**Kick-off memo: palletizing robot**

Food and household-goods packers want to take carton stacking off their staff. They run their lines themselves, and their own fitters repair them. We will build them a four-axis palletizing robot arm, complete with stand and carton gripper: a middle-priced product, 300 a year.

**The work**
- Payload is 25 kg at the tool flange, gripper included. Cartons weigh up to 10 kg, measure 400 × 300 mm and are at least 200 mm high.
- Cartons touch on the pallet, so the gripper must stay within a carton's outline. Cartons stay level throughout.
- Reach is 1.83 m from the turning axis to the tool flange.
- It fills a 1,200 × 800 mm pallet, 144 mm high and standing on the floor, up to 1,400 mm above the floor.
- Infeed and pallets lie within a 270° sweep.
- It moves ten cartons a minute in two shifts, with 20,000 hours before any drive is due for exchange.

**The site**
- Dusty indoor packing hall. Supply is three-phase 220 V, 7 kW, and air at 6 bar.
- The feet stay within 600 × 600 mm and take M12 floor anchors.
- Folded for moving, it passes a 2,000 mm door on its stand.
- The whole robot weighs no more than 400 kg, the limit of the usual workshop hoist.
- The tool flange follows ISO 9409-1-80-6-M8, so that other grippers fit.

**Faults and repair**
- If the power fails, neither arm nor carton may drop.
- After a month switched off, it must still know its position.
- A fitter must be able to change any motor on site without taking the arms off.

**Our shop**
We are a machine builder. At this volume we won't pay for permanent metal moulds or press tools. Final assembly has two fitters and one hoist.

## Design

## What the pallet asks of the arm

The cups hang 267 mm below the wrist pivot. On the first layer they work at 144 + 200 = 344 mm above the floor, on the last at 1,400.

Two equal arms of 800, a shoulder 170 ahead of the waist axis and a flange 138 ahead of the wrist give the reach: 170 + 800 cos 25° + 800 + 138 = 1,833 mm. At 344 high the flange covers radii from about 1,000 to 1,530. With the pallet's near edge 820 from the axis, carton centres lie between 1,031 and 1,490.

The shoulder is 350 above the base's underside. Standing on the floor, the robot would reach only about 1,080 high at the outermost carton. A 550 stand raises that to about 1,630.

Load cases:
- The payload at 2 g is 25 × 9.81 × 2 = 490 N; I use 500.
- Braking at 2 g, with the payload's centre some 0.3 m below the wrist, gives 500 × (0.138 + 0.3) = 220 N m at the wrist.

## Where the drives sit, and what keeps the carton level

| Choice | Option | Result |
|---|---|---|
| Elbow drive | At the shoulder, with crank and rod | Folded to 23°, a 250 crank has 98 mm of lever; 1,500 N m puts 15 kN in the rod |
| | **At the elbow** | Adds 17 kg there, or 17 × 9.81 × 0.725 = 121 N m at the shoulder, but needs no rod or forearm tail |
| Levelling | Toothed belts on 120 pulleys | 220 / 0.06 = 3.7 kN of belt pull, with stretch and wear |
| | **Two parallelograms** | At worst the rear link carries 220 / 0.122 = 1.8 kN and the front link 220 / 0.043 = 5.1 kN, but in stiff bars that don't stretch like a belt |
| Shoulder relief | None | An estimated 1,096 N m to hold, against 1,100 rated |
| | Counterweight at 0.4 m | 385 / (9.81 × 0.4) = 98 kg, which breaks the 400 kg limit |
| | **Gas balancer** | 5,000 N × 0.077 m = 385 N m at full reach, for 4 kg |

The balancer's dead centre lies with the arm nearly upright, so it helps on both sides. The turret's post, the elbow plate and the wrist's horn complete the parallelograms.

## Torque, axis by axis

The payload alone loads the shoulder's drive with 25 × 9.81 × (0.725 + 0.8) = 374 N m, as the links carry the moment of the wrist's 138 to the turret. The arms' weight brings this to the estimated 1,096, and the balancer leaves 711.

| Axis | To hold, N m | Motor × ratio × 0.8 | Drive, rated / peak | Reducer, rated / start-stop |
|---|---|---|---|---|
| Waist | – | 7.7 × 101.4 × 0.8 = 625 | 620 / 1,860 | to be confirmed |
| Shoulder | 711 | 11.5 × 121 × 0.8 = 1,113 | 1,100 / 1,960 | 1,225 / 3,062 |
| Elbow | 487 (estimate) | 6.4 × 141 × 0.8 = 722 | 600 / 1,500 | 784 / 1,960 |
| Flange | – | 1.27 × 50 × 0.8 = 51 | 33 / 73 | 33 / 73 |

The drives cap the torque at these limits. The waist, shoulder and elbow have cycloidal reducers. The flange has a strain-wave unit whose crossed-roller bearing takes 187 N m; a full-speed swing asks an estimated 155.

The waist reducer is hollow, to pass the cables. Its motor therefore stands beside the axis and drives a 69-tooth centre gear through a 25-tooth pinion, 94 mm apart.

Every motor has a brake and an absolute encoder. One lithium cell keeps all four encoders counting: 1,700 mAh / 0.1 mA = 17,000 h.

## Stopping a loaded arm

Polyurethane pads at a radius of 130 stop the shoulder just past each end of its range. At full speed the forward pad takes an estimated 505 J, yields 27 mm and pushes with 38 kN, or 38 × 0.13 = 4.9 kN m. The elbow has a pad each way. A steel dog under the turret meets a buffer on the base; its horn crushes in a crash, and the dog is replaced. Whether dog and pin can stop the turret from 175°/s must still be worked out.

The forearm's limit of 25° above level depends on two axes at once, so these pads can't set it, and a hard stop on the level elbow plate would load the links. A sensor trips at 25.5° and the drives must then brake within 3°. That isn't shown for both axes at full speed, 123 + 135 = 258°/s together; if the sum gives a longer way, the sensor must trip earlier, and the limit of 25° must come down with it. The front link would touch the wrist's shaft at 29.2°.

## Holding a carton by its lid

Side clamps would need gaps between cartons, so the gripper holds by suction. A 10 kg carton braked sideways at 2 g pulls with 196 N. With friction of 0.5 it needs 392 N of suction, plus 98 N for its weight. A 46 mm cup at 0.5 bar below atmosphere gives 83 N, so six cups would do.

I fit 42, at 48 pitch, to spread the pull over weak board and to allow for leaks. Each stem has a self-closing valve. The cups span 334 × 286 and their tray is 345 × 292, within the carton's top. The suction valve is open without current.

## Materials and processes at 300 a year

Sand moulds need only patterns, which suits our tooling limit. They ask for draft, mostly 2°, and 3 mm of stock on milled faces.

| Pieces | Material | Process |
|---|---|---|
| Base, turret, lower arm | ductile iron | sand cast, milled |
| Forearm, elbow plate, links, post, wrist housing | aluminium A356 | sand cast, bored |
| Stand | mild steel S235 | sawn tube and laser-cut plate, welded; top faced from 20 to 18 afterwards |
| Pivot pins, elbow stub, wrist shaft | 42CrMo4 | turned; bearing journals ground, seal lands hardened |
| Pinion, centre gear | 16MnCr5 | turned, hobbed, case-hardened |
| Motor flanges, elbow cap | aluminium 6061-T6 | turned, drilled |
| Tool flange, cable tube, spacers, washers | steel C45 | turned; seal lands hardened |
| Stop dog, panel, strap, hose guides and bracket | mild steel S235 | laser-cut, bent where needed |
| Gripper plates; gripper body | 6061-T6; 6063-T6 | laser-cut or milled; sawn extrusion |

Iron goes where mass sits low or near the shoulder, and aluminium beyond the elbow and in the levelling linkage. Unless a stock profile fits, the gripper body needs an extrusion die; whether our tooling limit allows one must be asked. Motors, reducers, balancer, bearings, seals, cups, ejector, sensors and connectors are bought.

## Cables through three moving joints

Lines enter at a panel behind the base, make a slack loop in its hollow and rise through a 38 mm bore in the waist. They are free for over 1 m, so 155° of turn twists them by about 150° per metre; I specify torsion cable for 180. A 30 mm hose then follows the arms, fast in every clamp, with free bows at shoulder and elbow; the wrist's lines go on inside the forearm. A rotary feed-through passes air and signals to the gripper. Lip seals and O-rings keep dust out of the reducers.

## Building it, and changing a motor

1. Weld, face and ream the stand.
2. Join turret, waist reducer and base, then bolt them to the stand.
3. Fit the shoulder reducer, the lower arm and then the motor.
4. Add the balancer, the post with the rear link and the waist motor, then the forearm, built on a bench.
5. Hang the elbow plate, wrist and front link. Add gripper, panel and hose.

The shoulder's motor flange comes off while eight of the reducer's sixteen screws still hold the reducer. A brake leaves with its motor, so the arm must first be folded and slung. The balancer pushes the folded arm upright, which a sling can't stop, so the transport strap must be screwed to it before the shoulder's motor comes off. The waist tube's seal is changed from above. Pins in reamed holes zero the shoulder, elbow and flange afterwards.

## Check against the brief

| Target | Verdict |
|---|---|
| 25 kg payload | Shoulder, elbow and flange drives within their ratings; waist reducer's rating to be confirmed |
| 10 kg cartons | Gripper with feed-through estimated at 14 kg, which leaves 11; to be weighed |
| Within the carton's outline | Met by the tray: 345 × 292 on 400 × 300. That leaves 4 mm a side, of which 1° of skew takes 3, so the infeed must centre and square each carton; to be tested |
| Cartons level | Met by the parallelograms: arms and links are all 800 long, and each link's two cranks are equal |
| Reach 1.83 m | Met: 1,833 mm |
| Whole pallet, to 1,400 | Met: about 1,630 at the outermost carton; in the top layer, cartons over 220 high must be set there first, as they can't be lifted well clear of a neighbour |
| 270° sweep | Met: 310° |
| Ten a minute | To be tested; a 150° swing takes 150 / 175 = 0.86 s plus ramps |
| 20,000 h | Estimated 37,000 at the shoulder and 29,000 at the elbow; waist and flange to be worked out from the cycle's torques and speeds |
| 220 V, 7 kW | To be tested; the motors are rated 6.2 kW in all, with losses and short peaks on top; above 7, the drives must be capped lower |
| Dust; air at 6 bar | Seals to be tested; the ejector runs on 6 bar |
| Feet, anchors | Met: 510 × 510 of 600 × 600, holes of 14 for M12 |
| Folded height | Met: about 1,790 of 2,000, with the hose |
| 400 kg | Met by estimate: about 340 kg; to be weighed |
| ISO tool flange | Met: six M8 on 80, recess of 50, pin of 8 |
| Power failure | Missed for the carton: brakes hold the arm (16 × 121 = 1,936 N m against 711 at the shoulder, 8 × 141 = 1,128 against 487 at the elbow), but vacuum lasts only while air does, and the compressor may stop too. An air receiver behind a non-return valve must feed the ejector until the carton is taken off by hand; its size, which follows from the ejector's air use and that time, and the floor it takes are to be worked out; to be tested |
| Position after a month | Met: about 700 days |
| Motor change on site | To be tried on the first robot |
| Two fitters, one hoist | Groups go on one at a time, each lighter than the whole robot; to be tried in the first assembly |
| Middle price | Not costed; castings, machining and bought units must be priced before release |

Trade-offs, and points still open:
- In a full-speed crash at the shoulder the pads stop the arm, but its twelve M12 bolts must stop the motor's rotor. That may exceed the 3,300 N m that they hold by friction. The arm may slip, and the joint must be checked afterwards. This stays open until the rotor's torque is worked out from the motor's data; above 3,300, the joint needs a friction shim or more dowels. The arm can't fall, as even one bolt that bears in its hole holds about 50 kN × 0.05 m = 2.5 kN m in shear, against 711 N m.
- A weaker reducer with the elbow's flange size exists, and must not be fitted. A pin of 6 in the forearm's seat keeps it out. It stands 17 high, and the case screws reach only 35 - 18 = 17 past the flange, so under the wrong unit they can't catch their threads, if its flange is at least 18 thick too; its drawing must show that before we order. Only the right unit's flange has a matching hole; spare units must be ordered with that hole.
- The reducers' output bolt patterns and the elbow unit's length need the supplier's drawing before we order. So does the dowel's fit in the feed-through.
- The shoulder reducer's screws sit close to its spigot and need a long hexagon bit.
- Some thread mouths on the turret keep unbroken edges.

The model that follows has the strap and the pin, but not yet the receiver. Its release waits for that, as it keeps a carton from falling.

design.py (build123d, millimetres) builds the pieces and their assembly, and ends with product, the parts list, where each made piece names the folder of its shop programs. Its other words: bodies: what moves as one, the first standing still; joins: how the copies of a body hold; joints: a tree, each at 0 in the pose drawn; flexible: thin and springy; loops: pins that close a linkage; couples: gears, screws, belts and cables; cables: drawn only; order: each copy with the way it comes from, and how far; show: about six seconds of the product at work; stands: false if it is held, hung or bolted down; mounted: what a wall, door or bench holds; yearly: how many are made in a year; spec: the ratings, loads, sizes and flows of such a product; drives: what moves each axis; tools: tool points with their payload; unit: two parts of one bought reducer or screw. Part 1 of 5:

FILE: design.py
"""Four-axis palletizing robot, 25 kg and 1.83 m, on a welded stand and with a bellows-cup gripper."""

import functools
import math
from bisect import bisect
from itertools import accumulate

from build123d import *


# ---- Axes and links. Pieces in the arms' plane have X along the link and Z toward the near side, from the plane of axes 1 and 4.
STAND_H = 550
SHOULDER_X, SHOULDER_Z = -170, 350  # from the middle of the base's underside
ARM_L, FOREARM_L = 800, 800
ARM_ANGLE, FOREARM_ANGLE = 59, 216  # the folded transport pose
FRONT_CRANK, FRONT_ANGLE = 245, 145  # the elbow plate's front arm, and the wrist's horn
REAR_CRANK, REAR_ANGLE = 260, 31  # the elbow plate's rear arm, and the post
WRIST_REACH, GRIPPER_ANGLE = 138, 40
STOCK, DRAFT = 3, 2  # on castings
PLAY = 0.02  # off a spigot or pin that slides into its seat
TIGHT, PRESS, SQUEEZE = 0.01, 0.04, 0.2  # a ball bearing's fits (k5, g6, N7); a dowel's or taper cup's press; on a rubber rim
END_GAP = 0.5  # between a journal's end and its washer, which must bear on the ring
CORD, CORD_DEPTH, CORD_WIDTH = 3, 2.4, 4  # every O-ring and its groove: 20 % squeeze
GASKET_T, GASKET_GAP = 2, 1.6  # flat rubber, free and screwed down
LEAD_IN = 0.5
SEAL_SLOPE = 20  # of every lead-in that a seal's lip, its rim or an O-ring passes, DIN 3760 and 3771
LAND_NOSE, TUBE_NOSE, SEAL_MOUTH, CORD_MOUTH = 4.2, 5, 1, 2.5  # their lengths: on a land of 35, on the cable tube, in a lip seal's seat and in an O-ring's bore
SHOULDER_RANGE, ELBOW_RANGE, OVERRUN, PAD_R = 96, 132, 2, 130  # each stop pad but the folding one is met OVERRUN past the range, and acts on a lever of PAD_R
ZERO_D, ZERO_R, NOTCH_DEPTH = 6, 120, 8  # reamed holes across shoulder, elbow and flange that take a pin for zeroing
HARNESS_CLIP, WRIST_CLIP, P_CLIP_T = (30, 15, 6), (16, 12, 5), 1.6  # rubber-lined P-clips, DIN 3016: bundle, width, screw

# ---- Stand
STAND_W, LEG, LEG_WALL, LEG_R = 450, 80, 5, 12
RAIL, RAIL_WALL, RAIL_R, LOW_RAIL_Z = 70, 4, 8, 210
TOP_T, TOP_BLANK, TOP_EDGE, TOP_HOLE = 18, 20, 8, 160  # faced flat to 0.1 once the stand is welded; the hole reaches the waist's screws
FOOT, FOOT_T, ANCHOR_AT, ANCHOR_D = 140, 12, 55, 14
GUSSET_W, GUSSET_H, GUSSET_T, GUSSET_LAND = 28, 65, 8, 8
LEG_GUIDE_Z = 180
LEG_AT, LEG_L, RAIL_L = (STAND_W - LEG) / 2, STAND_H - TOP_T - FOOT_T, STAND_W - 2 * LEG

# ---- Base
BASE_W, BASE_T, BASE_CORNER, RELIEF_W, RELIEF_H, SPOT_FACE = 396, 23, 30, 204, 4, 2
BASE_BOLTS = [(sx * x, sy * y) for x, y in ((128, 172), (172, 128)) for sx in (-1, 1) for sy in (-1, 1)]
BASE_DOWELS, BOLT_WASHER = [(-168, -168), (168, 168)], (13, 24, 2.5)
NECK_R, NECK_TOP, SKIRT_R = 132, 162, 179
DECK_UNDER, CARRIER_Z = 106, 126
BOX_TOP, TUNNEL_HALF, BOX_HALF, BOX_X, BOX_SLOPE = 120, 85, 107, 268, 10
WINDOW_W, WINDOW_H, PANEL_W, PANEL_H, PANEL_T = 168, 80, 200, 108, 3
PANEL_SCREWS = [(x, y) for x in (-92, 0, 92) for y in (-47, 47)]
SOCKETS, SHELLS, SOCKET_BACK = [(48, 0), (-12, -16)], [(62, 55.6, 4), (38, 35, 3)], 30  # MIL-DTL-5015 shells 40 and 24: barrel, pitch of the screws, screw
AIR_INLET, PANEL_EARTH, BASE_EARTH, TERMINAL_T = (-1, 24), (-23, 30), (0, 50), 0.8
BOARD_AT, BOARD_W, BOARD_H, BOARD_T, BOARD_HOLES, STANDOFF_L = (-57, 16), 46, 38, 1.6, (38, 30), 8
BOARD_PLUGS = 17  # from its middle
BATTERY_AT, BATTERY_PITCH, CELL_D, CELL_L = (-59, -22), 34, 17, 33.5  # an ER17335 cell, changed from outside
HOLDER_D, HOLDER_NECK, HOLDER_BACK = 22, 11, 28
BASE_CLIP, BASE_CLIP_Z = (135, 25), 82
# The harness's slack loop, from that clip round the hollow and up into the tube, in bends of 65 or more: x, y, z, heading, climb and roll
SLACK_LOOP = [(66, 29, 69, 135, 6, 0), (14, 92, 63, 140, -14, -2), (-71, 110, 36, 195, -17, -14), (-137, 51, 19, 247, -2, -22), (-140, -40, 18, 282, 0, -28), (-90, -109, 18, 334, 0, -24),
              (-36, -114, 18, 16, 0, -23), (6, -84, 25, 54, 14, -28), (20, -39, 47, 93, 34, -45), (8, -6, 88, 135, 64, -74), (0, 0, 136, 180, 90, -118)]
STOP_X, STOP_Z, STOP_H, STOP_D = 220, 153, 58, 30
STOP_RIB_T, STOP_RIB_L = 18, 150
WAIST_PIN, DOG_PIN = (20, 80, 40), (16, 40, 10)  # the stops' hardened pins: diameter, length, and how far they stand out
DOWEL_D, DOWEL_L = 10, 30
PIN_SLOT = 1  # a pin that only sets a piece's angle stands in a slot, so much longer toward the fit that centres the piece
SENSOR_X, SENSOR_H, SENSOR_PITCH, SENSOR_LEAD, LEAD_HOLE = 160, 20, 40, (178, 34), 8  # the dog passes 16 above the zero sensor, over three times its range
TAG_X, TAG_Z, TAG_W, TAG_H, TAG_T, TAG_PITCH = 148, 100, 40, 30, 1.5, 28

# ---- Waist drive
WAIST_FLANGE_D, WAIST_SPIGOT_D, WAIST_CARRIER_D = 250, 200, 170
WAIST_CASE_PCD, WAIST_CASE_N, WAIST_CARRIER_PCD, WAIST_CARRIER_N = 230, 10, 144, 12
WAIST_SEAT_Z, WAIST_CASE_TOP, GEAR_Z, GEAR_W = 186, 198, 208, 16
MODULE, PINION_TEETH, GEAR_TEETH, BACKLASH, WAIST_RATIO = 2, 25, 69, 0.1, 36.75
GEAR_PCD, GEAR_N, GEAR_BORE, GEAR_PILOT = 86, 6, 48, 64
GEAR_ROOM_D, GEAR_BEARING_Z, LEDGE_Z, TURRET_EYE_D, TURRET_EYE_Z = 148, 226, 236, 50, 260  # the bearing's outer ring floats, 1 short of the ledge
TUBE_D, TUBE_BORE, TUBE_FLANGE_D, TUBE_PCD, TUBE_TOP, BELL_R = 45, 38, 76, 62, 250, 6
TUBE_SEAL_Z, BELL_MOUTH_Z, BELL_MOUTH_D = 239, 249, 66  # seal and bell mouth go in from above, and are changed with the turret in place
GEAR_BEARING, TUBE_SEAL = (55, 72, 9), (TUBE_D, 62, 8)  # 6811, and a DIN 3760 seal
WAIST_MOTOR_ANGLE, WAIST_MOTOR_Z, PINION_ROOM_D = 70, 276, 58
WAIST_NIPPLE, WAIST_VENT, WAIST_DRAIN = (-52, -30), (0, -60), (-49, 0)  # new grease drives the old down through the reducer and out under the deck
WAIST_RING_Z, TUBE_RING_Z, FACE_RING_D = 192, 116, 120
MOTOR_RING_D = 104  # under the motor's spigot, it closes the gears' room
LINER_D, LINER_BORE, LINER_RIM, LINER_L = 38, 34, 42, 12  # the rubber bush wherever cables lie still in a wall

# ---- Turret
RING_R, RING_Z, RING_BAND, RING_TOP, DOME_R, DOME_Z = 176, 166, 192, 215, 86, 238
CHEEK_W, CHEEK_TOP, POST_SEAT_Z, WALL_TOP = 160, 354, 362, 445
CHEEK = [(-80, RING_TOP, 0), (136, RING_TOP, 0), (149, 232, 10), (152, 254, 20), (195, 294, 16), (150, 328, 16), (144, CHEEK_TOP, 6), (60, CHEEK_TOP, 200), (-45, 296, 130)]
INNER_WALL = [(40, RING_TOP, 0), (130, RING_TOP, 0), (187, 291, 30), (140, 340, 30), (128, 392, 20), (102, WALL_TOP, 6), (44, WALL_TOP, 6)]
FAR_WEB = [(-204, RING_TOP, 0), (-30, RING_TOP, 0), (-30, 268, 0), (-52, 272, 4), (-52, 390, 0), (-140, 390, 0), (-182, 256, 0)]
RIB_X, RIB_T, RIB_TOP, RIB_L = -119, 14, 262, 72
HOUSING_R, HOUSING_NOSE_R, HOUSING_STEP_W = 106, 97, -34
COLLAR_R, COLLAR_W, HUB_ROOM_D = 112, -70, 166  # the shoulder's reducer seats on a collar behind the stops, and the arm's hub reaches it through the housing
# Stop pads, of 90 Shore A: diameter, length, stud, and how far the seat lies behind the radius that places it. Lugs are drawn along that radius and across it.
# Forward, the loaded arm and its rotor bring 400 J at full speed and gravity 105 J more: the pad, on the arm's dog, gives 27 of its 80 and pushes 38 kN
FORE_PAD, FORE_ANGLE, PAD_W, PAD_STUD = (50, 80, 10, 50), 242, -14, 10
ANVIL, ANVIL_W = [(100, 30, 2), (153, 30, 3), (158, 84, 0), (84, 72, 0)], 11  # on the turret, under the shoulder
# Backward they bring 280 J: the pad, on the turret's lug, gives 16 of its 50
BACK_PAD, BACK_ANGLE = (50, 50, 10, 25), 49
PAD_LUG = [(100, -25, 2), (76, -68, 4), (92, -84, 4), (153, -33, 5), (153, -25, 2)]
PAD_LUG_ROOT = [(86, -25, 0), (60, -66, 0), (90, -80, 0), (110, -25, 0)]
LUGS_W = -43  # whatever else stands on the housing lies behind the dog's way
LASHING_LUG, LASHING_ANGLE, LASHING_R, LASHING_W = [(98, 0, 0), (136, 0, 3), (137, 12, 4), (98, 48, 0)], 199, 124, -52  # a screw keeps its thread clean
LASHING_FACE = 16  # the seat of that screw's head is cast with stock, and milled flush with the lug
CREST = [(-222, 432, 0), (-134, 440, 0), (-146, 492, 4), (-204, 492, 6)]  # on the housing, for the zero pin and an eye bolt
LIFTING = [(-165, 57, CREST[-1][1]), (122, -147.5, CHEEK_TOP), (142, 72, DOME_Z)]  # M12 threads for three eye bolts, slung from a spreader
# In a crash the dog's horn crushes, and the dog is replaced. Its pins carry the blow, and its screws only hold it up.
DOG = [(-214, -66, 2), (-202, -66, 2), (-202, -40, 5), (-170, -40, 8), (-160, -72, 60), (-139, -101, 4), (-110, -80, 4), (-136, -44, 120)]  # one half
DOG_T, DOG_SCREWS, DOG_PINS = 10, [(-152, -26), (-152, 26)], [(-137, -68), (-137, 68)]
TARGET_X, TARGET_DROP, TARGET_NUT = 156, 11, (12, 18, 6)  # the zero sensor's target: a screw that stands out of the ring, set 3 above the sensor and locked
STRAP_X, STRAP_Z, STRAP_W, STRAP_L, STRAP_T, STRAP_PITCH, STRAP_PARK, STRAP_EYE = 73, 322, 38, 451, 6, 20, 398, 424
HOOD_X, HOOD_Z, HOOD_L, HOOD_W, HOOD_H = -39, 244, 102, 46, 42
HOOD_SCREWS, HOOD_NOSE_SCREWS = [(95, -13), (95, 13)], [(14, -19.5), (14, 19.5)]
CABLE_HOLE_X, WALL_HOLE, WALL_HOLE_W = 28, (106, 250), (30, 62)  # the arm's lines pass under the balancer close to its anchor
TURRET_CLIP, TURRET_CLIP_W = (76, 360), 31

# ---- Shoulder and elbow drives; the elbow's Z is as on the arms, and the shoulder's counts from the collar's face
CARRIER_W, SEAT_W, TAIL_W, HOUSING_W, MOTOR_W = 15, -14, -50, -62, -84
CASE_FLANGE_D, CASE_FLANGE_T, CASE_SPIGOT_D, CASE_PCD, CASE_N = 190, 18, 160, 175, 12  # the elbow's reducer, RV-80N class
CARRIER_D, CARRIER_PILOT_D, CARRIER_PILOT_H, CARRIER_PROUD = 146, 56, 4, 3
# A pin in the forearm's seat: diameter, length, and how far it stands out. It holds a weaker unit, whose flange lacks the hole, so far off that the case screws don't reach their threads
GUARD_PIN, GUARD_HOLE, GUARD_ANGLE = (6, 28, 17), 7, 45
SHOULDER_CASE_D, SHOULDER_CASE_T, SHOULDER_SPIGOT_D, SHOULDER_CASE_PCD, SHOULDER_CASE_N = 221, 20, 186, 204, 16  # the shoulder's, RV-125N class
SHOULDER_CARRIER_D, SHOULDER_CARRIER_L, SHOULDER_BOLT_SUNK = 160, 80, 20
SHOULDER_CARRIER_W = TAIL_W + SHOULDER_CARRIER_L
SHOULDER_CASE_ENDS = (TAIL_W + CARRIER_PROUD, SHOULDER_CARRIER_W - CARRIER_PROUD)
COLLAR_DEPTH = SHOULDER_CASE_ENDS[1] + 1
BOLT_PCD, BOLT_ANGLES = 100, [pair + s * 11.5 for pair in (7, 127, 247) for s in (-1, 1)]
SHOULDER_BOLT_ANGLES, SHOULDER_DOWEL_ANGLE = [group + 26 * (k - 1.5) for group in (108, 228, 348) for k in range(4)], 48  # twelve M12 hold 3300 N m on a greasy face
SCREW_RING_PCD, SCREW_RING_N = 132, 24
COVER_D, COVER_PCD, COVER_N, COVER_START, GREASE_PORTS = 200, 180, 6, 15, [(0, 73), (0, -73)]  # in and out
FLANGE_RING_W, CASE_RING_W = -57, -22
# The shoulder's motor flange is a cup on the case's rear spigot. Every second screw clamps both; the others stand in notches, and hold the arm while the cup is off
RIM_W, RIM_NOTCH, MOTOR_BOSS_D, SHOULDER_RING_D = -65, (20, 12), 174, 180
SHOULDER_RING_W = SHOULDER_CASE_ENDS[0] - CORD_DEPTH  # the ledge on which the spigot's end squeezes the O-ring
SHOULDER_RATIO, ELBOW_RATIO, WRIST_RATIO = 121, 141, 50
# Servo motors: flange, spigot, its height, bolt circle, screw, flange thickness, shaft, its length, key
BIG_MOTOR, SLIM_MOTOR, SMALL_MOTOR = (130, 110, 5, 145, 8, 12, 22, 55, 6), (100, 95, 3, 115, 8, 10, 19, 55, 6), (60, 50, 3, 70, 5, 7, 14, 30, 5)
SERVOS = [(BIG_MOTOR, 205), (BIG_MOTOR, 235), (SLIM_MOTOR, 185), (SMALL_MOTOR, 108)]  # of the four axes, with their lengths
CENTRE_THREAD = {BIG_MOTOR: (8, 19), SLIM_MOTOR: (6, 16), SMALL_MOTOR: (5, 10)}  # in each shaft's end, for the screw that holds its hub on: size and depth

# ---- Lower arm: outlines as circles (x, y, radius; hollow if negative) on the parting and on the crown
ARM_BACK, ARM_PARTING, ARM_CROWN, ARM_WALL = 17, 40, 150, 8
NOSE = (29, 103)
ARM_OUTLINE = [(*NOSE, 44), (112, 78, 118), (640, 34, 66), (700, 46, 46), (175, 322, -200)]
ARM_TOP = [(*NOSE, 33), (112, 78, 100), (585, 26, 36), (672, 32, 26), (200, 278, -200)]
FORK, FORK_END = (60, 120), 110  # deep enough for the balancer when the arm runs into its back stop
FORK_R = 20  # at its root on the disc's side, which the waist's swing bends to and fro
ARM_HUB_R, ARM_HUB_W = 77, COLLAR_W + SHOULDER_CARRIER_W  # behind the disc
DISC_R, HEAD_R, HEAD_W, RECESS_D, RECESS_W = 90, 100, 45, 164, 33
LUG_RECESS, LUG_RECESS_W, LUG_WINDOW = [(36, 36, 6), (78, 8, 13), (82, 38, 12), (80, 74, 9)], 140, [(40, 35, 6), (72, 13, 9), (68, 59, 6)]
PLUG_D, NEAR_PLUG, FAR_PLUGS = 46, (361, 36), [(230, 42), (630, 30)]
# The dog on its far side: the end that meets the turret's pad, the outer flank, the end that carries the forward pad, and the inner flank
DOG_HEEL, DOG_FLANK, DOG_TOE, DOG_THROAT = [(108, 25, 3), (156, 25, 4)], [(158, 24, 12), (122, 76, 60)], [(157, -74, 10), (157, -50, 3), (103, -50, 3)], [(108, 64, 100)]
ARM_DOG_W, ARM_ZERO_ANGLE = -39, 10
# The ear on its head, which stops the rising forearm, and the part of it that reaches down beside the forearm's head
EAR, EAR_ANGLE, EAR_W = [(70, -75, 2), (88, -104, 2), (120, -68, 30), (148, -54, 5), (152, -25, 3), (90, -25, 2)], -108, 43
EAR_FOOT, EAR_FOOT_W = [(100, -57, 3), (122, -65, 3), (147, -53, 5), (151, -25, 3), (111, -25, 3)], -7
EAR_STEP, EAR_STEP_D, EAR_STEP_W = (150, -45), 84, 30  # lets the rear link pass when the arm runs into its back stop
# The lug on its far side carries a second elbow pad, which stops the folding forearm. It is drawn across that pad and back from its seat
FOLD_LUG, FOLD_LUG_W = [(-26, 0, 3), (26, 0, 3), (24, 54, 6), (-26, 20, 6)], -30
FOLD_LUG_ROOT = [(-28, -4, 8), (28, -4, 8), (28, 80, 8), (-28, 80, 8)]  # in the hollow, it ties the lug to the side wall
FOLD_PAD_W, FOLD_GAP = -8, 2  # the pad's middle, and its gap to the folded forearm
GREASE_PLUG, GREASE_WAY_D = (-43, 9), 9
RISERS, RISER_H, RISER_BAR, GUIDE_AT = [(131, 36, 0), (580, 26, 180)], 25, 18, (50, -1)  # x, y and turn; they carry the hose over the transport strap
HOSE_D, HOSE_LIFT, CLIP_PITCH, CLIP_T = 30, 21, 52, 1.5
GUIDE_L, GUIDE_W, GUIDE_H, GUIDE_T, GUIDE_PITCH = 56, 44, 16, 2, 36

# ---- Balancer
ANCHOR = (153, 291)
BALANCER_D, BALANCER_PIN_D, BALANCER_PIN_PCD, BALANCER_PIN_END, NOSE_SEAT_W = 50, 20, 34, 38, 133
PIN_STEP_D, EYE_ROOM, SPACER_SEAT_W = 26, (64, 116), 56  # each eye lies between a spacer and the pin's step, clear of the cast fork

# ---- Forearm: rows of x, y0, y1, z0, z1, fullness, parting
FOREARM_PARTING, FOREARM_WALL = -12, 7
FOREARM_ROWS = [(*row, 4.5, FOREARM_PARTING) for row in [(20, -88, 100, -60, 6), (110, -87, 88, -72, 8), (250, -83, 48, -78, 8), (430, -73, 18, -62, 10), (600, -61, 6, -42, 20), (735, -48, 7, -29, 26), (770, -41, 11, -27, 26), (803, -28, 15, -26, 26)]]
FOREARM_HEAD_R, FOREARM_HEAD_W, FOREARM_EYE_R, FOREARM_EYE_W = 108, 10, 33, 30
FOREARM_HOLES, FOREARM_CLIP, FOREARM_CLIP_W = [(280, -22, -80), (620, -26, -44)], (165, -25), -84
WRIST_LINES_CLIP, WRIST_LINES_CLIP_W = (684, -40), -42
FOLD_PAD, FOLD_PAD_ANGLE, FOLD_LAND = (243, 44), -12, (44, 18)  # it lands on the lower arm's buffer
# Rising, its pad meets the lower arm's ear: the 73 J of full speed press it 9 of its 50, or 19 with the motor pushing at its peak
ELBOW_PAD, ELBOW_PAD_W = (40, 50, 8, 25), 11
STOP_LUG, STOP_LUG_W = [(102, 25, 3), (153, 25, 3), (149, 46, 8), (110, 70, 6), (84, 70, 4)], 30  # with the arm folded its tip stands some 10 above the elbow plate
STOP_LUG_FOOT = [(98, 25, 2), (153, 25, 3), (149, 48, 8), (52, 94, 2), (84, 56, 40)]
# A sensor in that lug sees a screw behind the elbow plate once the forearm is 25.5 degrees above level. The drives then stop it within 3; the front link has 3.7 to go
LIMIT_ANGLE, LIMIT_R, LIMIT_AHEAD, LIMIT_W, LIMIT_SEAT_W = 25.5, 120, 27, 45, 55
LIMIT_SENSOR, LIMIT_NUT, LIMIT_THREAD = (12, 1, 34), (12, 17, 4), 21  # thread, pitch and length; its nut; the thread's depth

# ---- Levelling linkage
PLATE_BACK, PLATE_FACE, PLATE_WEB, HUB_R, HUB_BACK, PIN_SEAT_W = 60, 92, 74, 41, 45, 74
HUB_NECK_D, HUB_NECK_W = 77, 57  # milled with the bore, to turn 3.5 inside the heads of the elbow's bolts
PIN_HEAD_D, PIN_PCD, JOURNAL_D, SEAL_SHAFT_D, SEAL_D = 36, 25, 25, 35, 52
EYE_R, EYE_W, BAR_W, LINK_PARTING = 31, (25, 58), (33, 55), 44
BEARING_D, BEARING_W, LIP_D, LIP_W, GROOVE_D, GROOVE_W, CIRCLIP_T = 47, 12, 41, 55, 49.5, 1.85, 1.75  # 6005, and a DIN 472 circlip
SEAT_D, TAPER_SEAT_D, JOURNAL_FIT = BEARING_D - TIGHT, BEARING_D - PRESS, JOURNAL_D - TIGHT  # outer rings are pressed; inner rings slide on and are clamped
TAPER_T, HUB_SHOULDER, WRIST_SHOULDER = 15, (71, 77), 4  # 32005, back to back on two circlips
FRONT_DIMPLES, REAR_DIMPLES = [(75, -1), (256, -4), (432, -6), (607, -9), (745, -10)], [(392, -63), (732, -17)]
CAP_D, CAP_T, CAP_RECESS, CAP_PCD, STUB_D, STUB_T, STUB_PILOT = 80, 8, 7, 65, 117, 10, 40
ELBOW_CAP_T = CAP_RECESS + 3
POST_FACE, POST_PCD, POST_SCREWS = 86, 52, [(x, 378) for x in (54, 76, 98, 120)]
POST_DOWELS, POST_DOWEL_H = [(62, 428), (109, 390)], 11  # they set the levelling linkage's fixed pivot
BRACKET_SCREWS, BRACKET_X, BRACKET_Y, BRACKET_T, BRACKET_CLIP_W = [(-159, 129), (-145, 121)], -132, 154, 5, 38
WASHER_D, WASHER_T = 31, 6

# ---- Wrist; heights from its pivot
CUP_FRONT, CUP_HALF, CUP_INSIDE, CUP_TOP, CUP_BOTTOM, CUP_FLOOR = 64, 72, 60, 98, -30, -15
PIVOT_R, PIVOT_FACE, PIVOT_PCD = 37, 78, 54
HORN_FACE, HORN_RAMP = 88, (50, 100)  # the horn thickens from the cup's wall between these heights
FAR_CHEEK, FAR_CHEEK_R, FAR_SLANT = (34, 46), 31, (-130, -44)  # the far wall slants in toward the forearm
CUP_HOLE, CUP_CLIP, CUP_CLIP_W = (-103, 28), (-44, 4), -64  # for the motor's cables
CUP_WINDOW = [(-119, 2, 3), (-54, 2, 3), (-54, 19, 3), (-121, 52, 3)]
CUP_PADS = [(-114, -14), (-72, -14)]
WRIST_NECK_D, WRIST_SEAT, WRIST_MOTOR_Y, WRIST_SPIGOT_D, WRIST_PCD, WRIST_N = 92, -52, -18, 72, 82, 12
WRIST_SPIGOT_H, WRIST_RING_D = 7, 65  # an O-ring on the reducer's spigot keeps its grease in; above it, the motor's face is set in sealant
WRIST_CASE_T, WRIST_RACE_D = 14, 70  # the crossed roller bearing takes 187 N m; a full-speed swing with 25 kg asks 155
WAVE_CAM, WAVE_HUB_D = (47.9, -52, -45), 26  # the wave generator's cam (diameter, from, to) and its hub
HUB_WASHER_D, HUB_WASHER_T = 20, 5  # the wave generator thrusts both ways, so this washer clamps it against the shoulder of the motor's shaft
OUTPUT_Y, OUTPUT_PCD, FLANGE_Y = -77, 34, -94
FLANGE_D, FLANGE_PCD, FLANGE_RECESS, RECESS_DEPTH, FLANGE_DOWEL = 100, 80, 50, 6, 8  # ISO 9409-1-80-6-M8

# ---- Gripper
SWIVEL_H, SWIVEL_D, SWIVEL_RING, SWIVEL_R = 40, 130, (12, 30), 57  # a rotary feed-through lets air and signals follow the flange's two turns
STAY_ANGLE, STAY_L, SWIVEL_INLETS, SWIVEL_SPIGOT = 130, 60, (75, 95), 4
BRIDGE_L, BRIDGE_W, BRIDGE_T = 232, 280, 15
BODY_SCREWS, BODY_DOWELS = [(x, y) for x in (-44, 44) for y in (-96, 96)], [(0, 96), (16, -96)]  # the gripper comes off whole, and fits one way only
BODY_L, BODY_W, BODY_H, BODY_WEB, BODY_SKIN, END_T = 252, 208, 32, 16, 3, 10
TRAY_L, TRAY_W, TRAY_T, LID_T, CHANNEL_W, CHANNEL_DEPTH = 345, 292, 22, 6, 26, 13
CUP_D, CUP_H, STEM_H, CUP_PITCH, CUP_COLUMNS, CUP_ROWS = 46, 44, 12, 48, 7, 6
G18, G14 = 9.73, 13.16  # pipe threads G1/8 and G1/4
TIE_BOLTS = [(x, y) for x in (-72, 72) for y in (-96, 96)] + [(-120, 0), (120, 0)]
LID_SCREWS = [(x, y) for x in (-164, 164) for y in (-96, 0, 96)] + [(x, y) for x in (-72, 72) for y in (-139, 139)]
END_SCREWS = [(y, 0) for y in (-96, 96)]
VACUUM_PORTS, EJECTOR_AT, EJECTOR_PITCH = [(-146, -120), (-128, -120)], (88, -10), 96

# ---- Screws: pitch, tap drill, clearance hole, counterbore, head diameter, key
THREAD = {3: (0.5, 2.5, 3.4, 6.5, 5.5, 2.5), 4: (0.7, 3.3, 4.5, 8, 7, 3), 5: (0.8, 4.2, 5.5, 10, 8.5, 4), 6: (1, 5, 6.6, 11, 10, 5), 8: (1.25, 6.8, 9, 15, 13, 6), 10: (1.5, 8.5, 11, 18, 16, 8), 12: (1.75, 10.2, 13.5, 20, 18, 10)}

RISES, SINKS = (Align.CENTER, Align.CENTER, Align.MIN), (Align.CENTER, Align.CENTER, Align.MAX)
FLIP = Rot(180, 0, 0)


def polar(r, angle, about=(0, 0)):
    return about[0] + r * math.cos(math.radians(angle)), about[1] + r * math.sin(math.radians(angle))


def circle_of(pcd, count, start=0, about=(0, 0)):
    return [polar(pcd / 2, start + 360 * k / count, about) for k in range(count)]


def grid(x, y, about=(0, 0)):
    return [(about[0] + sx * x / 2, about[1] + sy * y / 2) for sx in (-1, 1) for sy in (-1, 1)]


def across(about, pitch):
    return [(about[0], about[1] + s * pitch / 2) for s in (-1, 1)]


def along(about, pitch):
    return [(about[0] + s * pitch / 2, about[1]) for s in (-1, 1)]


def on(points, z, frame=Location(), under=False):
    """Places on a face at height z that looks up, or down."""
    return [frame * Pos(x, y, z) * (FLIP if under else Location()) for x, y, *_ in points]


def toward(at, other, z):
    """A place at height z whose X points to another."""
    return Pos(*at, z) * Rot(0, 0, math.degrees(math.atan2(other[1] - at[1], other[0] - at[0])))


def side(at, angle=0):
    """The frame of a piece in the arms' plane."""
    x, z = polar(1, angle)
    return Plane((at[0], 0, at[1]), x_dir=(x, 0, z), z_dir=(0, -1, 0)).location


def swung(corners, angle):
    """Corners (x, y, radius), turned about the origin."""
    return [(*polar(y, angle + 90, polar(x, angle)), r) for x, y, r in corners]


def pad_seat(size, angle, w, sense=1, rise=0):
    """The seat of a stop pad that looks anticlockwise (sense 1) or clockwise. rise: how far it lies above the start of its lug's draft."""
    back, lean = size[3] + abs(rise) * math.tan(math.radians(DRAFT)), math.copysign(DRAFT, rise) if rise else 0
    return Rot(0, 0, angle) * Pos(PAD_R, -sense * back, w) * Rot(sense * (lean - 90), 0, 0)


SHOULDER = (SHOULDER_X, SHOULDER_Z)
FRONT_TIP, REAR_TIP, POST_PIN = polar(FRONT_CRANK, FRONT_ANGLE), polar(REAR_CRANK, REAR_ANGLE), polar(REAR_CRANK, REAR_ANGLE, SHOULDER)
CENTRES = MODULE * (PINION_TEETH + GEAR_TEETH) / 2
WAIST_MOTOR = polar(CENTRES, WAIST_MOTOR_ANGLE)
WAIST_CASE_SCREWS = circle_of(WAIST_CASE_PCD, WAIST_CASE_N, WAIST_MOTOR_ANGLE + 180 / WAIST_CASE_N)
BOLTS, SHOULDER_BOLTS = ([polar(BOLT_PCD / 2, a) for a in angles] for angles in (BOLT_ANGLES, SHOULDER_BOLT_ANGLES))
SHOULDER_DOWEL = polar(BOLT_PCD / 2, SHOULDER_DOWEL_ANGLE)
GUARD_AT = polar(CASE_PCD / 2, GUARD_ANGLE)  # midway between two case screws
SHOULDER_SLOT = toward(SHOULDER_DOWEL, (0, 0), ARM_HUB_W) * FLIP
COLLAR_SCREWS = circle_of(SHOULDER_CASE_PCD, SHOULDER_CASE_N, 180 / SHOULDER_CASE_N)
NOTCH_SCREWS, RIM_SCREWS = COLLAR_SCREWS[::2], COLLAR_SCREWS[1::2]
DOG_SLOT = toward(DOG_PINS[1], DOG_PINS[0], DOG_T)
BRIDGE_SLOTS = [toward((FLANGE_PCD / 2, 0), (0, 0), BRIDGE_T), toward(BODY_DOWELS[1], BODY_DOWELS[0], BRIDGE_T)]
CUPS = [((i - (CUP_COLUMNS - 1) / 2) * CUP_PITCH, (j - (CUP_ROWS - 1) / 2) * CUP_PITCH) for j in range(CUP_ROWS) for i in range(CUP_COLUMNS)]
UPRIGHT = side((0, 0))  # the arms' plane on the turret
HEEL_ANGLE, TOE_ANGLE = BACK_ANGLE + OVERRUN - ARM_ANGLE, FORE_ANGLE - SHOULDER_RANGE - OVERRUN - ARM_ANGLE  # on the lower arm
LUG_ANGLE = EAR_ANGLE + ARM_ANGLE - FOREARM_ANGLE + ELBOW_RANGE + OVERRUN  # on the forearm
BACK_PAD_SEAT, FORE_PAD_SEAT = UPRIGHT * Pos(*SHOULDER) * pad_seat(BACK_PAD, BACK_ANGLE, PAD_W), pad_seat(FORE_PAD, TOE_ANGLE, PAD_W, rise=PAD_W - ARM_PARTING)
ELBOW_PAD_SEAT = pad_seat(ELBOW_PAD, LUG_ANGLE, ELBOW_PAD_W, -1, ELBOW_PAD_W - FOREARM_PARTING)
FOLD_STOP = Pos(ARM_L, 0) * Rot(0, 0, FOREARM_ANGLE - ARM_ANGLE) * Pos(*FOLD_PAD) * Rot(0, 0, FOLD_PAD_ANGLE) * Pos(0, FOLD_LAND[1] / 2 + FOLD_GAP + ELBOW_PAD[1])  # on the lower arm
FOLD_PAD_SEAT = FOLD_STOP * Pos(0, 0, FOLD_PAD_W) * Rot(90 + DRAFT, 0, 0)
LASHING_SEAT = UPRIGHT * Pos(*SHOULDER) * Rot(0, 0, LASHING_ANGLE) * Pos(LASHING_R, 0, (COLLAR_W + LASHING_W) / 2) * Rot(90, 0, 0)
LIMIT_AT = polar(LIMIT_R, LUG_ANGLE + LIMIT_AHEAD)
LIMIT_TARGET = polar(THREAD[8][4] / 2, LUG_ANGLE + LIMIT_AHEAD + 90 - LIMIT_ANGLE, polar(LIMIT_R, LUG_ANGLE + LIMIT_AHEAD + 180 - LIMIT_ANGLE))  # on the elbow plate; the edge of its head trips
ARM_ZERO, TURRET_ZERO = polar(ZERO_R, ARM_ZERO_ANGLE), polar(ZERO_R, ARM_ZERO_ANGLE + 90, SHOULDER)
RISER_FRAMES = [Pos(x, y) * Rot(0, 0, turn) for x, y, turn in RISERS]
RISER_SCREWS = across((0, 0), CLIP_PITCH) + along(GUIDE_AT, GUIDE_PITCH)
PANEL_FACE = Plane((BOX_X, 0, (BOX_TOP + RELIEF_H) / 2), x_dir=(0, 1, 0), z_dir=(math.cos(math.radians(BOX_SLOPE)), 0, math.sin(math.radians(BOX_SLOPE)))).location
TAG_FACE = Pos(TAG_X, (TAG_Z - RELIEF_H) * math.tan(math.radians(DRAFT)) - TUNNEL_HALF, TAG_Z) * Rot(90 - DRAFT, 0, 0)
AXIS_4 = Pos(-WRIST_REACH, 0, 0) * Rot(-90, 0, 0)  # in the wrist housing, Z up
FAR_SLOPE = (CUP_HALF - FAR_CHEEK[1]) / (FAR_SLANT[1] - FAR_SLANT[0])
CUP_HOLE_FACE = Plane((*CUP_HOLE, (CUP_HOLE[0] - FAR_SLANT[0]) * FAR_SLOPE - CUP_HALF), x_dir=(1, 0, FAR_SLOPE), z_dir=(FAR_SLOPE, 0, -1)).location
NOSE_PIN = polar(math.hypot(*NOSE), ARM_ANGLE + math.degrees(math.atan2(NOSE[1], NOSE[0])), SHOULDER)
BALANCER_L = math.dist(ANCHOR, NOSE_PIN)
STRAP_THREAD = tuple((Rot(0, 0, -ARM_ANGLE) * Pos(STRAP_X - SHOULDER_X, STRAP_Z + STRAP_EYE - SHOULDER_Z)).position)[:2]  # on the lower arm
STAY, STAY_Y = polar(SWIVEL_R, STAY_ANGLE), FLANGE_Y - SWIVEL_H + SWIVEL_RING[1] + STAY_L


# ---------------------------------------------------------------- features


def bore(places, d, depth, lead_in=0.0):
    """A flat-bottomed hole under each place."""
    with Locations(*places):
        Cylinder(d / 2, depth, align=SINKS, mode=Mode.SUBTRACT)
        if lead_in:
            Cone(d / 2, d / 2 + lead_in, lead_in, align=SINKS, mode=Mode.SUBTRACT)


def mouth(places, d, length):
    """A bore's lead-in for a lip seal or an O-ring."""
    with Locations(*places):
        Cone(d / 2, d / 2 + length * math.tan(math.radians(SEAL_SLOPE)), length, align=SINKS, mode=Mode.SUBTRACT)


def bell(places, d):
    """Flares the mouth of a bore in which cables turn."""
    r, out = d / 2, BELL_R + 0.5
    add([at * revolved([(0, -out), (r, -out), (r, 0, BELL_R), (r + out, 0), (r + out, 1), (0, 1)]) for at in places], mode=Mode.SUBTRACT)


def tapped(places, d, depth):
    """A blind thread, with its tap drill three pitches deeper."""
    bore(places, d, depth)
    bore(places, THREAD[d][1], depth + 3 * THREAD[d][0])


def reamed(places, d, depth):
    """A blind hole for a dowel, with its drill 2 deeper."""
    bore(places, d, depth)
    bore(places, round(d - 0.2, 1), depth + 2)


def slotted(places, d, depth):
    """A pin's slot under each place, free along its X."""
    with BuildSketch() as slot:
        SlotCenterToCenter(PIN_SLOT, d)
    cut = prism(slot.face(), -depth)
    with Locations(*places):
        add(cut, mode=Mode.SUBTRACT)


def clear(places, d, depth, sunk=0.0):
    """A clearance hole for a screw, counterbored by sunk."""
    bore(places, THREAD[d][2], depth)
    if sunk:
        bore(places, THREAD[d][3], sunk)


def countersunk(places, d, depth):
    clear(places, d, depth)
    with Locations(*places):
        Cone(d / 2, 1.12 * d, 0.62 * d, align=SINKS, mode=Mode.SUBTRACT)


def faced(places, d, stock=2 * STOCK):
    """Takes the stock off a round pad."""
    with Locations(*places):
        Cylinder(d / 2, stock, align=RISES, mode=Mode.SUBTRACT)


def belt(circles, z=0.0, inset=0.0):
    """The outline that runs anticlockwise round circles (x, y, radius), and past hollow ones of negative radius."""
    circles = [(x, y, r - inset) for x, y, r in circles]
    ways = [math.atan2(b[1] - a[1], b[0] - a[0]) - math.acos((a[2] - b[2]) / math.dist(a[:2], b[:2])) for a, b in zip(circles, circles[1:] + circles[:1])]
    edges = []
    for k, c in enumerate(circles):
        spot = lambda c, a: (c[0] + c[2] * math.cos(a), c[1] + c[2] * math.sin(a), z)
        turn = math.copysign((math.copysign(1, c[2]) * (ways[k] - ways[k - 1])) % math.tau, c[2])
        edges.append(Edge.make_three_point_arc(spot(c, ways[k - 1]), spot(c, ways[k] - turn / 2), spot(c, ways[k])))
        edges.append(Edge.make_line(spot(c, ways[k]), spot(circles[(k + 1) % len(circles)], ways[k])))
    return Face(Wire(edges))


def outline(corners, z=0.0):
    """A polygon through corners (x, y, radius), anticlockwise."""
    spots, runs = [Vector(x, y, z) for x, y, _ in corners], []
    for k, p in enumerate(spots):
        a, b, r = (spots[k - 1] - p).normalized(), (spots[(k + 1) % len(spots)] - p).normalized(), corners[k][2]
        half = math.acos(a.dot(b)) / 2
        runs.append((p + a * (r / math.tan(half)), p + (a + b).normalized() * (r / math.sin(half) - r), p + b * (r / math.tan(half))))
    arcs = [Edge.make_three_point_arc(*run) for run, corner in zip(runs, corners) if corner[2]]
    return Face(Wire(arcs + [Edge.make_line(a[2], b[0]) for a, b in zip(runs, runs[1:] + runs[:1])]))


def disc(at, r, z=0.0):
    return Face(Wire.make_circle(r, Plane((*at[:2], z))))


def pad(at, w, h, r, z=0.0):
    return outline([(at[0] + sx * w / 2, at[1] + sy * h / 2, r) for sx, sy in ((-1, -1), (1, -1), (1, 1), (-1, 1))], z)


def drafted(face, to, edge=0.0, taper=DRAFT):
    """A cast block from a level face to the height to, drawn in by the draft, its far edge rounded."""
    rise = to - face.center().Z
    face = face if face.normal_at().Z * rise > 0 else -face
    block = Solid.extrude_taper(face, Vector(0, 0, rise), taper)
    return block.fillet(edge, block.faces().sort_by(Axis.Z)[-1 if rise > 0 else 0].edges()) if edge else block


def prism(face, to):
    return Solid.extrude(face, Vector(0, 0, to - face.center().Z))


def revolved(corners):
    """A solid of revolution about Z from corners (r, z) or (r, z, fillet)."""
    return Solid.revolve(Plane.XZ.location * outline([(*c, 0)[:3] for c in corners]), 360, Axis.Z)


def cord_groove(r0, r1, z):
    """The room of an O-ring that seals a spigot in its bore."""
    return revolved([(r0, z - CORD_WIDTH / 2), (r1, z - CORD_WIDTH / 2), (r1, z + CORD_WIDTH / 2), (r0, z + CORD_WIDTH / 2)])


def face_groove(z0, z1):
    """The room of an O-ring that seals a carrier's face."""
    r0, r1 = ((FACE_RING_D + CORD + s * CORD_WIDTH) / 2 for s in (-1, 1))
    return revolved([(r0, z0), (r1, z0), (r1, z1), (r0, z1)])


def mound(foot, crown, z0, z1, inset=0.0):
    """A cast flank that leaves the parting with draft and rolls over into a flat crown."""
    roll = [(0, 0), (0.3, 0.09), (0.55, 0.2), (0.75, 0.36), (0.88, 0.55), (0.96, 0.78), (1, 1)]
    return Solid.make_loft([belt([tuple(u + (v - u) * t for u, v in zip(a, b)) for a, b in zip(foot, crown)], z0 + (z1 - z0) * h, inset).outer_wire() for h, t in roll])


def flank(steps, outside=True):
    """Corners (r, z) of turned steps (diameter, from, to), with every outer edge chamfered. A fourth item gives the length of a seal's lead-in at each end."""
    sign, corners = 1 if outside else -1, []
    for k, (d, z0, z1, *noses) in enumerate(steps):
        for z, other, inward, nose in zip((z0, z1), (k - 1, k + 1), (1, -1), noses[0] if noses else (0, 0)):
            if 0 <= other < len(steps) and sign * (d - steps[other][0]) < 4 * LEAD_IN:
                corners.append((d / 2, z))
            else:
                rise, run = (nose * math.tan(math.radians(SEAL_SLOPE)), nose) if nose else (LEAD_IN, LEAD_IN)
                corners += [(d / 2 - sign * rise, z), (d / 2, z + inward * run)][::inward]
    return corners


def turned(outside, inside=()):
    """A turned body from its steps outside and inside; a bore that is shorter than the body is blind."""
    z0, z1 = outside[0][1], outside[-1][2]
    inner = flank(inside, False) if inside else []
    if not inside or inside[0][1] > z0:
        inner = [(0, z0)] + ([(0, inside[0][1]), (inside[0][0] / 2, inside[0][1])] + inner[2:] if inside else [])
    if not inside or inside[-1][2] < z1:
        inner = (inner[:-2] + [(inside[-1][0] / 2, inside[-1][2]), (0, inside[-1][2])] if inside else inner) + [(0, z1)]
    return revolved(flank(outside) + inner[::-1])


def gear_outline(teeth, z):
    """Involute teeth of 20 degrees, the first one on X."""
    pitch_r, pressure = MODULE * teeth / 2, math.radians(20)
    base_r, root_r, tip_r = pitch_r * math.cos(pressure), pitch_r - 1.25 * MODULE, pitch_r + MODULE
    involute = lambda a: math.tan(a) - a
    half = lambda r: math.degrees((math.pi * MODULE / 2 - BACKLASH) / (2 * pitch_r) + involute(pressure) - involute(math.acos(min(base_r / r, 1))))
    radii, edges = [root_r + (tip_r - root_r) * k / 5 for k in range(6)], []
    for k in range(teeth):
        spot = lambda r, a: (*polar(r, 360 * k / teeth + a), z)
        edges += [Edge.make_spline([spot(r, -half(r)) for r in radii]), Edge.make_three_point_arc(spot(tip_r, -half(tip_r)), spot(tip_r, 0), spot(tip_r, half(tip_r))),
                  Edge.make_spline([spot(r, half(r)) for r in radii[::-1]]), Edge.make_three_point_arc(spot(root_r, half(root_r)), spot(root_r, 180 / teeth), spot(root_r, 360 / teeth - half(root_r)))]
    return Face(Wire(edges))


def section(x, y0, y1, z0, z1, n, mid, slope):
    """The outline across X at x: y0 to y1 wide at height mid, z0 to z1 high; n is how full it is. Both halves lean in from mid by slope."""
    y, half, edges = (y0 + y1) / 2, (y1 - y0) / 2, []
    for high in (z1 - mid, z0 - mid):
        lean = min(slope * abs(high), 0.6 * half)
        turns = [k * math.pi / 400 for k in range(401)]
        rise = [abs(math.sin(t)) ** (2 / n) if 0 < k < 400 else 0 for k, t in enumerate(turns)]
        fine = [Vector(x, y + (half - lean * r) * math.copysign(abs(math.cos(t)) ** (2 / n), math.cos(t)), mid + high * r) for t, r in zip(turns, rise)]
        run = [0, *accumulate((b - a).length for a, b in zip(fine, fine[1:]))]
        spots = [(bisect(run, s := run[-1] * k / 12) - 1, s) for k in range(1, 12)]
        points = [fine[0], *(fine[i] + (fine[i + 1] - fine[i]) * ((s - run[i]) / (run[i + 1] - run[i])) for i, s in spots), fine[-1]]
        ways = [Vector(0, -lean, way * high).normalized() * (run[-1] / 12) for way in (1, -1)]
        edges.append(Edge.make_spline(points, ways, parameters=list(range(13)), scale=False))
    return Wire(edges)

def row_at(rows, x):
    """The row at x, on curves that pass through the given rows and never overshoot them."""
    rates = [[(v - u) / (b[0] - a[0]) for u, v in zip(a, b)] for a, b in zip(rows, rows[1:])]
    slopes = [rates[0], *([2 * p * q / (p + q) if p * q > 0 else 0 for p, q in zip(a, b)] for a, b in zip(rates, rates[1:])), rates[-1]]
    k = min(bisect([r[0] for r in rows], x), len(rows) - 1) - 1
    h = rows[k + 1][0] - rows[k][0]
    t = (x - rows[k][0]) / h
    return [(1 + 2 * t) * (1 - t) ** 2 * a + t * (1 - t) ** 2 * h * p + t * t * (3 - 2 * t) * b + t * t * (t - 1) * h * q for a, b, p, q in zip(rows[k], rows[k + 1], slopes[k], slopes[k + 1])]


def beam(rows, x0, x1, wall=0.0, count=20):
    """A smooth solid through rows from x0 to x1; with wall, the room inside it."""
    laid = [row_at(rows, x0 + (x1 - x0) * k / (count - 1)) for k in range(count)]
    return Solid.make_loft([section(x, y0 + wall, y1 - wall, z0 + wall, z1 - wall, n, mid, math.tan(math.radians(DRAFT))) for x, y0, y1, z0, z1, n, mid in laid])


# ---------------------------------------------------------------- stand


def tube(size, wall, r, length):
    with BuildPart() as part:
        with BuildSketch():
            RectangleRounded(size, size, r)
            RectangleRounded(size - 2 * wall, size - 2 * wall, r - wall, mode=Mode.SUBTRACT)
        extrude(amount=length)
    return part.part


def make_leg():
    return tube(LEG, LEG_WALL, LEG_R, LEG_L)


LEG_GUIDE = Pos(LEG / 2, 0, LEG_GUIDE_Z) * Rot(0, 90, 0)


def make_guide_leg():
    """The leg down which the supply cable runs."""
    with BuildPart() as leg:
        add(make_leg())
        bore(on(along((0, 0), GUIDE_PITCH), 0, LEG_GUIDE), 5, LEG_WALL)
    return leg.part


def make_rail():
    return tube(RAIL, RAIL_WALL, RAIL_R, RAIL_L)


def make_foot_plate():
    with BuildPart() as plate:
        with BuildSketch():
            RectangleRounded(FOOT, FOOT, 12)
            Circle(8, mode=Mode.SUBTRACT)  # vents the leg
            with GridLocations(2 * ANCHOR_AT, 2 * ANCHOR_AT, 2, 2):
                Circle(ANCHOR_D / 2, mode=Mode.SUBTRACT)
        extrude(amount=FOOT_T)
    return plate.part


def make_gusset():
    with BuildPart() as gusset:
        with BuildSketch():
            Polygon((GUSSET_LAND, 0), (GUSSET_W, 0), (GUSSET_W, GUSSET_LAND), (GUSSET_LAND, GUSSET_H), (0, GUSSET_H), (0, GUSSET_LAND), align=None)
        extrude(amount=GUSSET_T)
    return gusset.part


def make_top_plate():
    with BuildPart() as plate:
        with BuildSketch():
            RectangleRounded(STAND_W, STAND_W, LEG_R)
            Circle(TOP_HOLE / 2, mode=Mode.SUBTRACT)
        extrude(amount=TOP_T)
        fillet(plate.faces().sort_by(Axis.Z)[-1].outer_wire().edges(), TOP_EDGE)
        bore(on(BASE_BOLTS, TOP_T), 12, TOP_T)
        bore(on(BASE_DOWELS, TOP_T), DOWEL_D - PRESS, TOP_T)
    return plate.part


# ---------------------------------------------------------------- base


def box_plan(inset, start, z):
    half = [(start, TUNNEL_HALF - inset, 0), (172 + inset / 3, TUNNEL_HALF - inset, 12), (203 + inset / 3, BOX_HALF - inset, 16), (300, BOX_HALF - inset, 0)]
    return outline([(x, -y, r) for x, y, r in half] + half[::-1], z)


@functools.cache
def base_outside():
    a, b = BASE_W / 2, BASE_W / 2 - BASE_CORNER
    plan = outline([(x, y, 10) for x, y in ((b, -a), (a, -b), (a, b), (b, a), (-b, a), (-a, b), (-a, -b), (-b, -a))], RELIEF_H)
    with BuildPart() as base:
        add(drafted(plan, -STOCK))
        for size in ((RELIEF_W, 2 * BASE_W), (2 * BASE_W, RELIEF_W)):  # it stands on four corner pads
            add(drafted(pad((0, 0), size[0] + 8, size[1] + 8, 0, -STOCK), RELIEF_H, taper=30), mode=Mode.SUBTRACT)
        add(drafted(plan, BASE_T, 2))
        add(revolved([(0, 10), (SKIRT_R + 4, 10), (SKIRT_R + 4, BASE_T), (SKIRT_R, BASE_T + 3), (SKIRT_R - 1, 38, 16), (NECK_R + 6, 102, 6), (NECK_R + 1, 105, 3), (NECK_R - 1, NECK_TOP, 2),
                      (NECK_R - 11, NECK_TOP, 2), (NECK_R - 13, CARRIER_Z + 5, 5), (0, CARRIER_Z + 5)]))
        add(drafted(box_plan(0, 100, RELIEF_H), BOX_TOP, 4))
        add(drafted(pad((STOP_X - 2, 0), 56, 52, 12, BOX_TOP - 2), STOP_Z + STOCK, taper=11))
        add(Solid.make_loft([pad((STOP_X, 0), STOP_RIB_T, STOP_RIB_L, 3, BOX_TOP - 2).outer_wire(), pad((STOP_X, 0), STOP_RIB_T - 4, 38, 3, STOP_Z - 2).outer_wire()]))
        with Locations(PANEL_FACE):
            Box(400, 400, 60, align=RISES, mode=Mode.SUBTRACT)
    return base.part


@functools.cache
def base_room():
    """The hollow under the deck, the cable tunnel and its window."""
    with BuildPart() as room:
        add(drafted(box_plan(9, 100, 13), BOX_TOP - 10, 4))
        with Locations(PANEL_FACE * Pos(0, 0, -16)):
            Box(400, 400, 80, align=RISES, mode=Mode.SUBTRACT)
        add(PANEL_FACE * prism(pad((0, 0), WINDOW_W, WINDOW_H, 10, -20), 0))
        add(revolved([(0, -STOCK), (SKIRT_R - 12, -STOCK), (SKIRT_R - 13, 34, 10), (NECK_R - 5, DECK_UNDER - STOCK, 10), (0, DECK_UNDER - STOCK)]))
        add(drafted(disc(BASE_CLIP, 12, BOX_TOP - 9), BASE_CLIP_Z, taper=5), mode=Mode.SUBTRACT)
    return room.part


def make_base():
    with BuildPart() as base:
        add(base_outside())
        add(base_room(), mode=Mode.SUBTRACT)
        Box(2 * BASE_W, 2 * BASE_W, 2 * STOCK, align=SINKS, mode=Mode.SUBTRACT)
        faced(on(BASE_BOLTS, BASE_T - SPOT_FACE), 25)
        clear(on(BASE_BOLTS, BASE_T), 12, BASE_T)
        bore(on(BASE_DOWELS, BASE_T), DOWEL_D, BASE_T)
        # the waist reducer's seat
        bore(on([(0, 0)], CARRIER_Z + 5), WAIST_CARRIER_D, 5, LEAD_IN)
        bore(on([(0, 0)], CARRIER_Z), TUBE_D, 30)
        add(cord_groove(TUBE_D / 2 - 1, TUBE_D / 2 + CORD_DEPTH, TUBE_RING_Z), mode=Mode.SUBTRACT)
        faced(on([(0, 0)], DECK_UNDER, under=True), WAIST_CARRIER_D)
        clear(on(circle_of(WAIST_CARRIER_PCD, WAIST_CARRIER_N), CARRIER_Z), 10, 30)
        tapped(on(circle_of(TUBE_PCD, 4, 45) + [BASE_EARTH], DECK_UNDER, under=True), 5, 12)
        bore(on([WAIST_DRAIN], CARRIER_Z), 10, CARRIER_Z - DECK_UNDER)
        tapped(on([BASE_CLIP], BASE_CLIP_Z, under=True), 6, 12)
        faced(on([(STOP_X, 0)], STOP_Z), 80)
        bore(on([(STOP_X, 0)], STOP_Z), WAIST_PIN[0] - PRESS, STOP_Z - BOX_TOP + 12)
        bore(on(across((SENSOR_X, 0), SENSOR_PITCH), BOX_TOP), 4, 12)
        bore(on([SENSOR_LEAD], BOX_TOP), LEAD_HOLE, 12)
        bore(on(along((0, 0), TAG_PITCH), 0, TAG_FACE), 4, 12)
        tapped(on(PANEL_SCREWS, 0, PANEL_FACE), 5, 9)
    return base.part


# ---------------------------------------------------------------- turret


def wall(corners, near, far):
    """An upright cast wall between two levels of the arms' plane, drawn in by a degree on each face."""
    return (UPRIGHT * prism(outline(corners, far - 1), near + 1)) & drafted(pad((0, -(near + far) / 2), 900, near - far, 0, RING_TOP), 450, taper=1)


def lashing_stock():
    return LASHING_SEAT * prism(pad((0, 0), LASHING_FACE, LASHING_W - COLLAR_W, 0), STOCK)
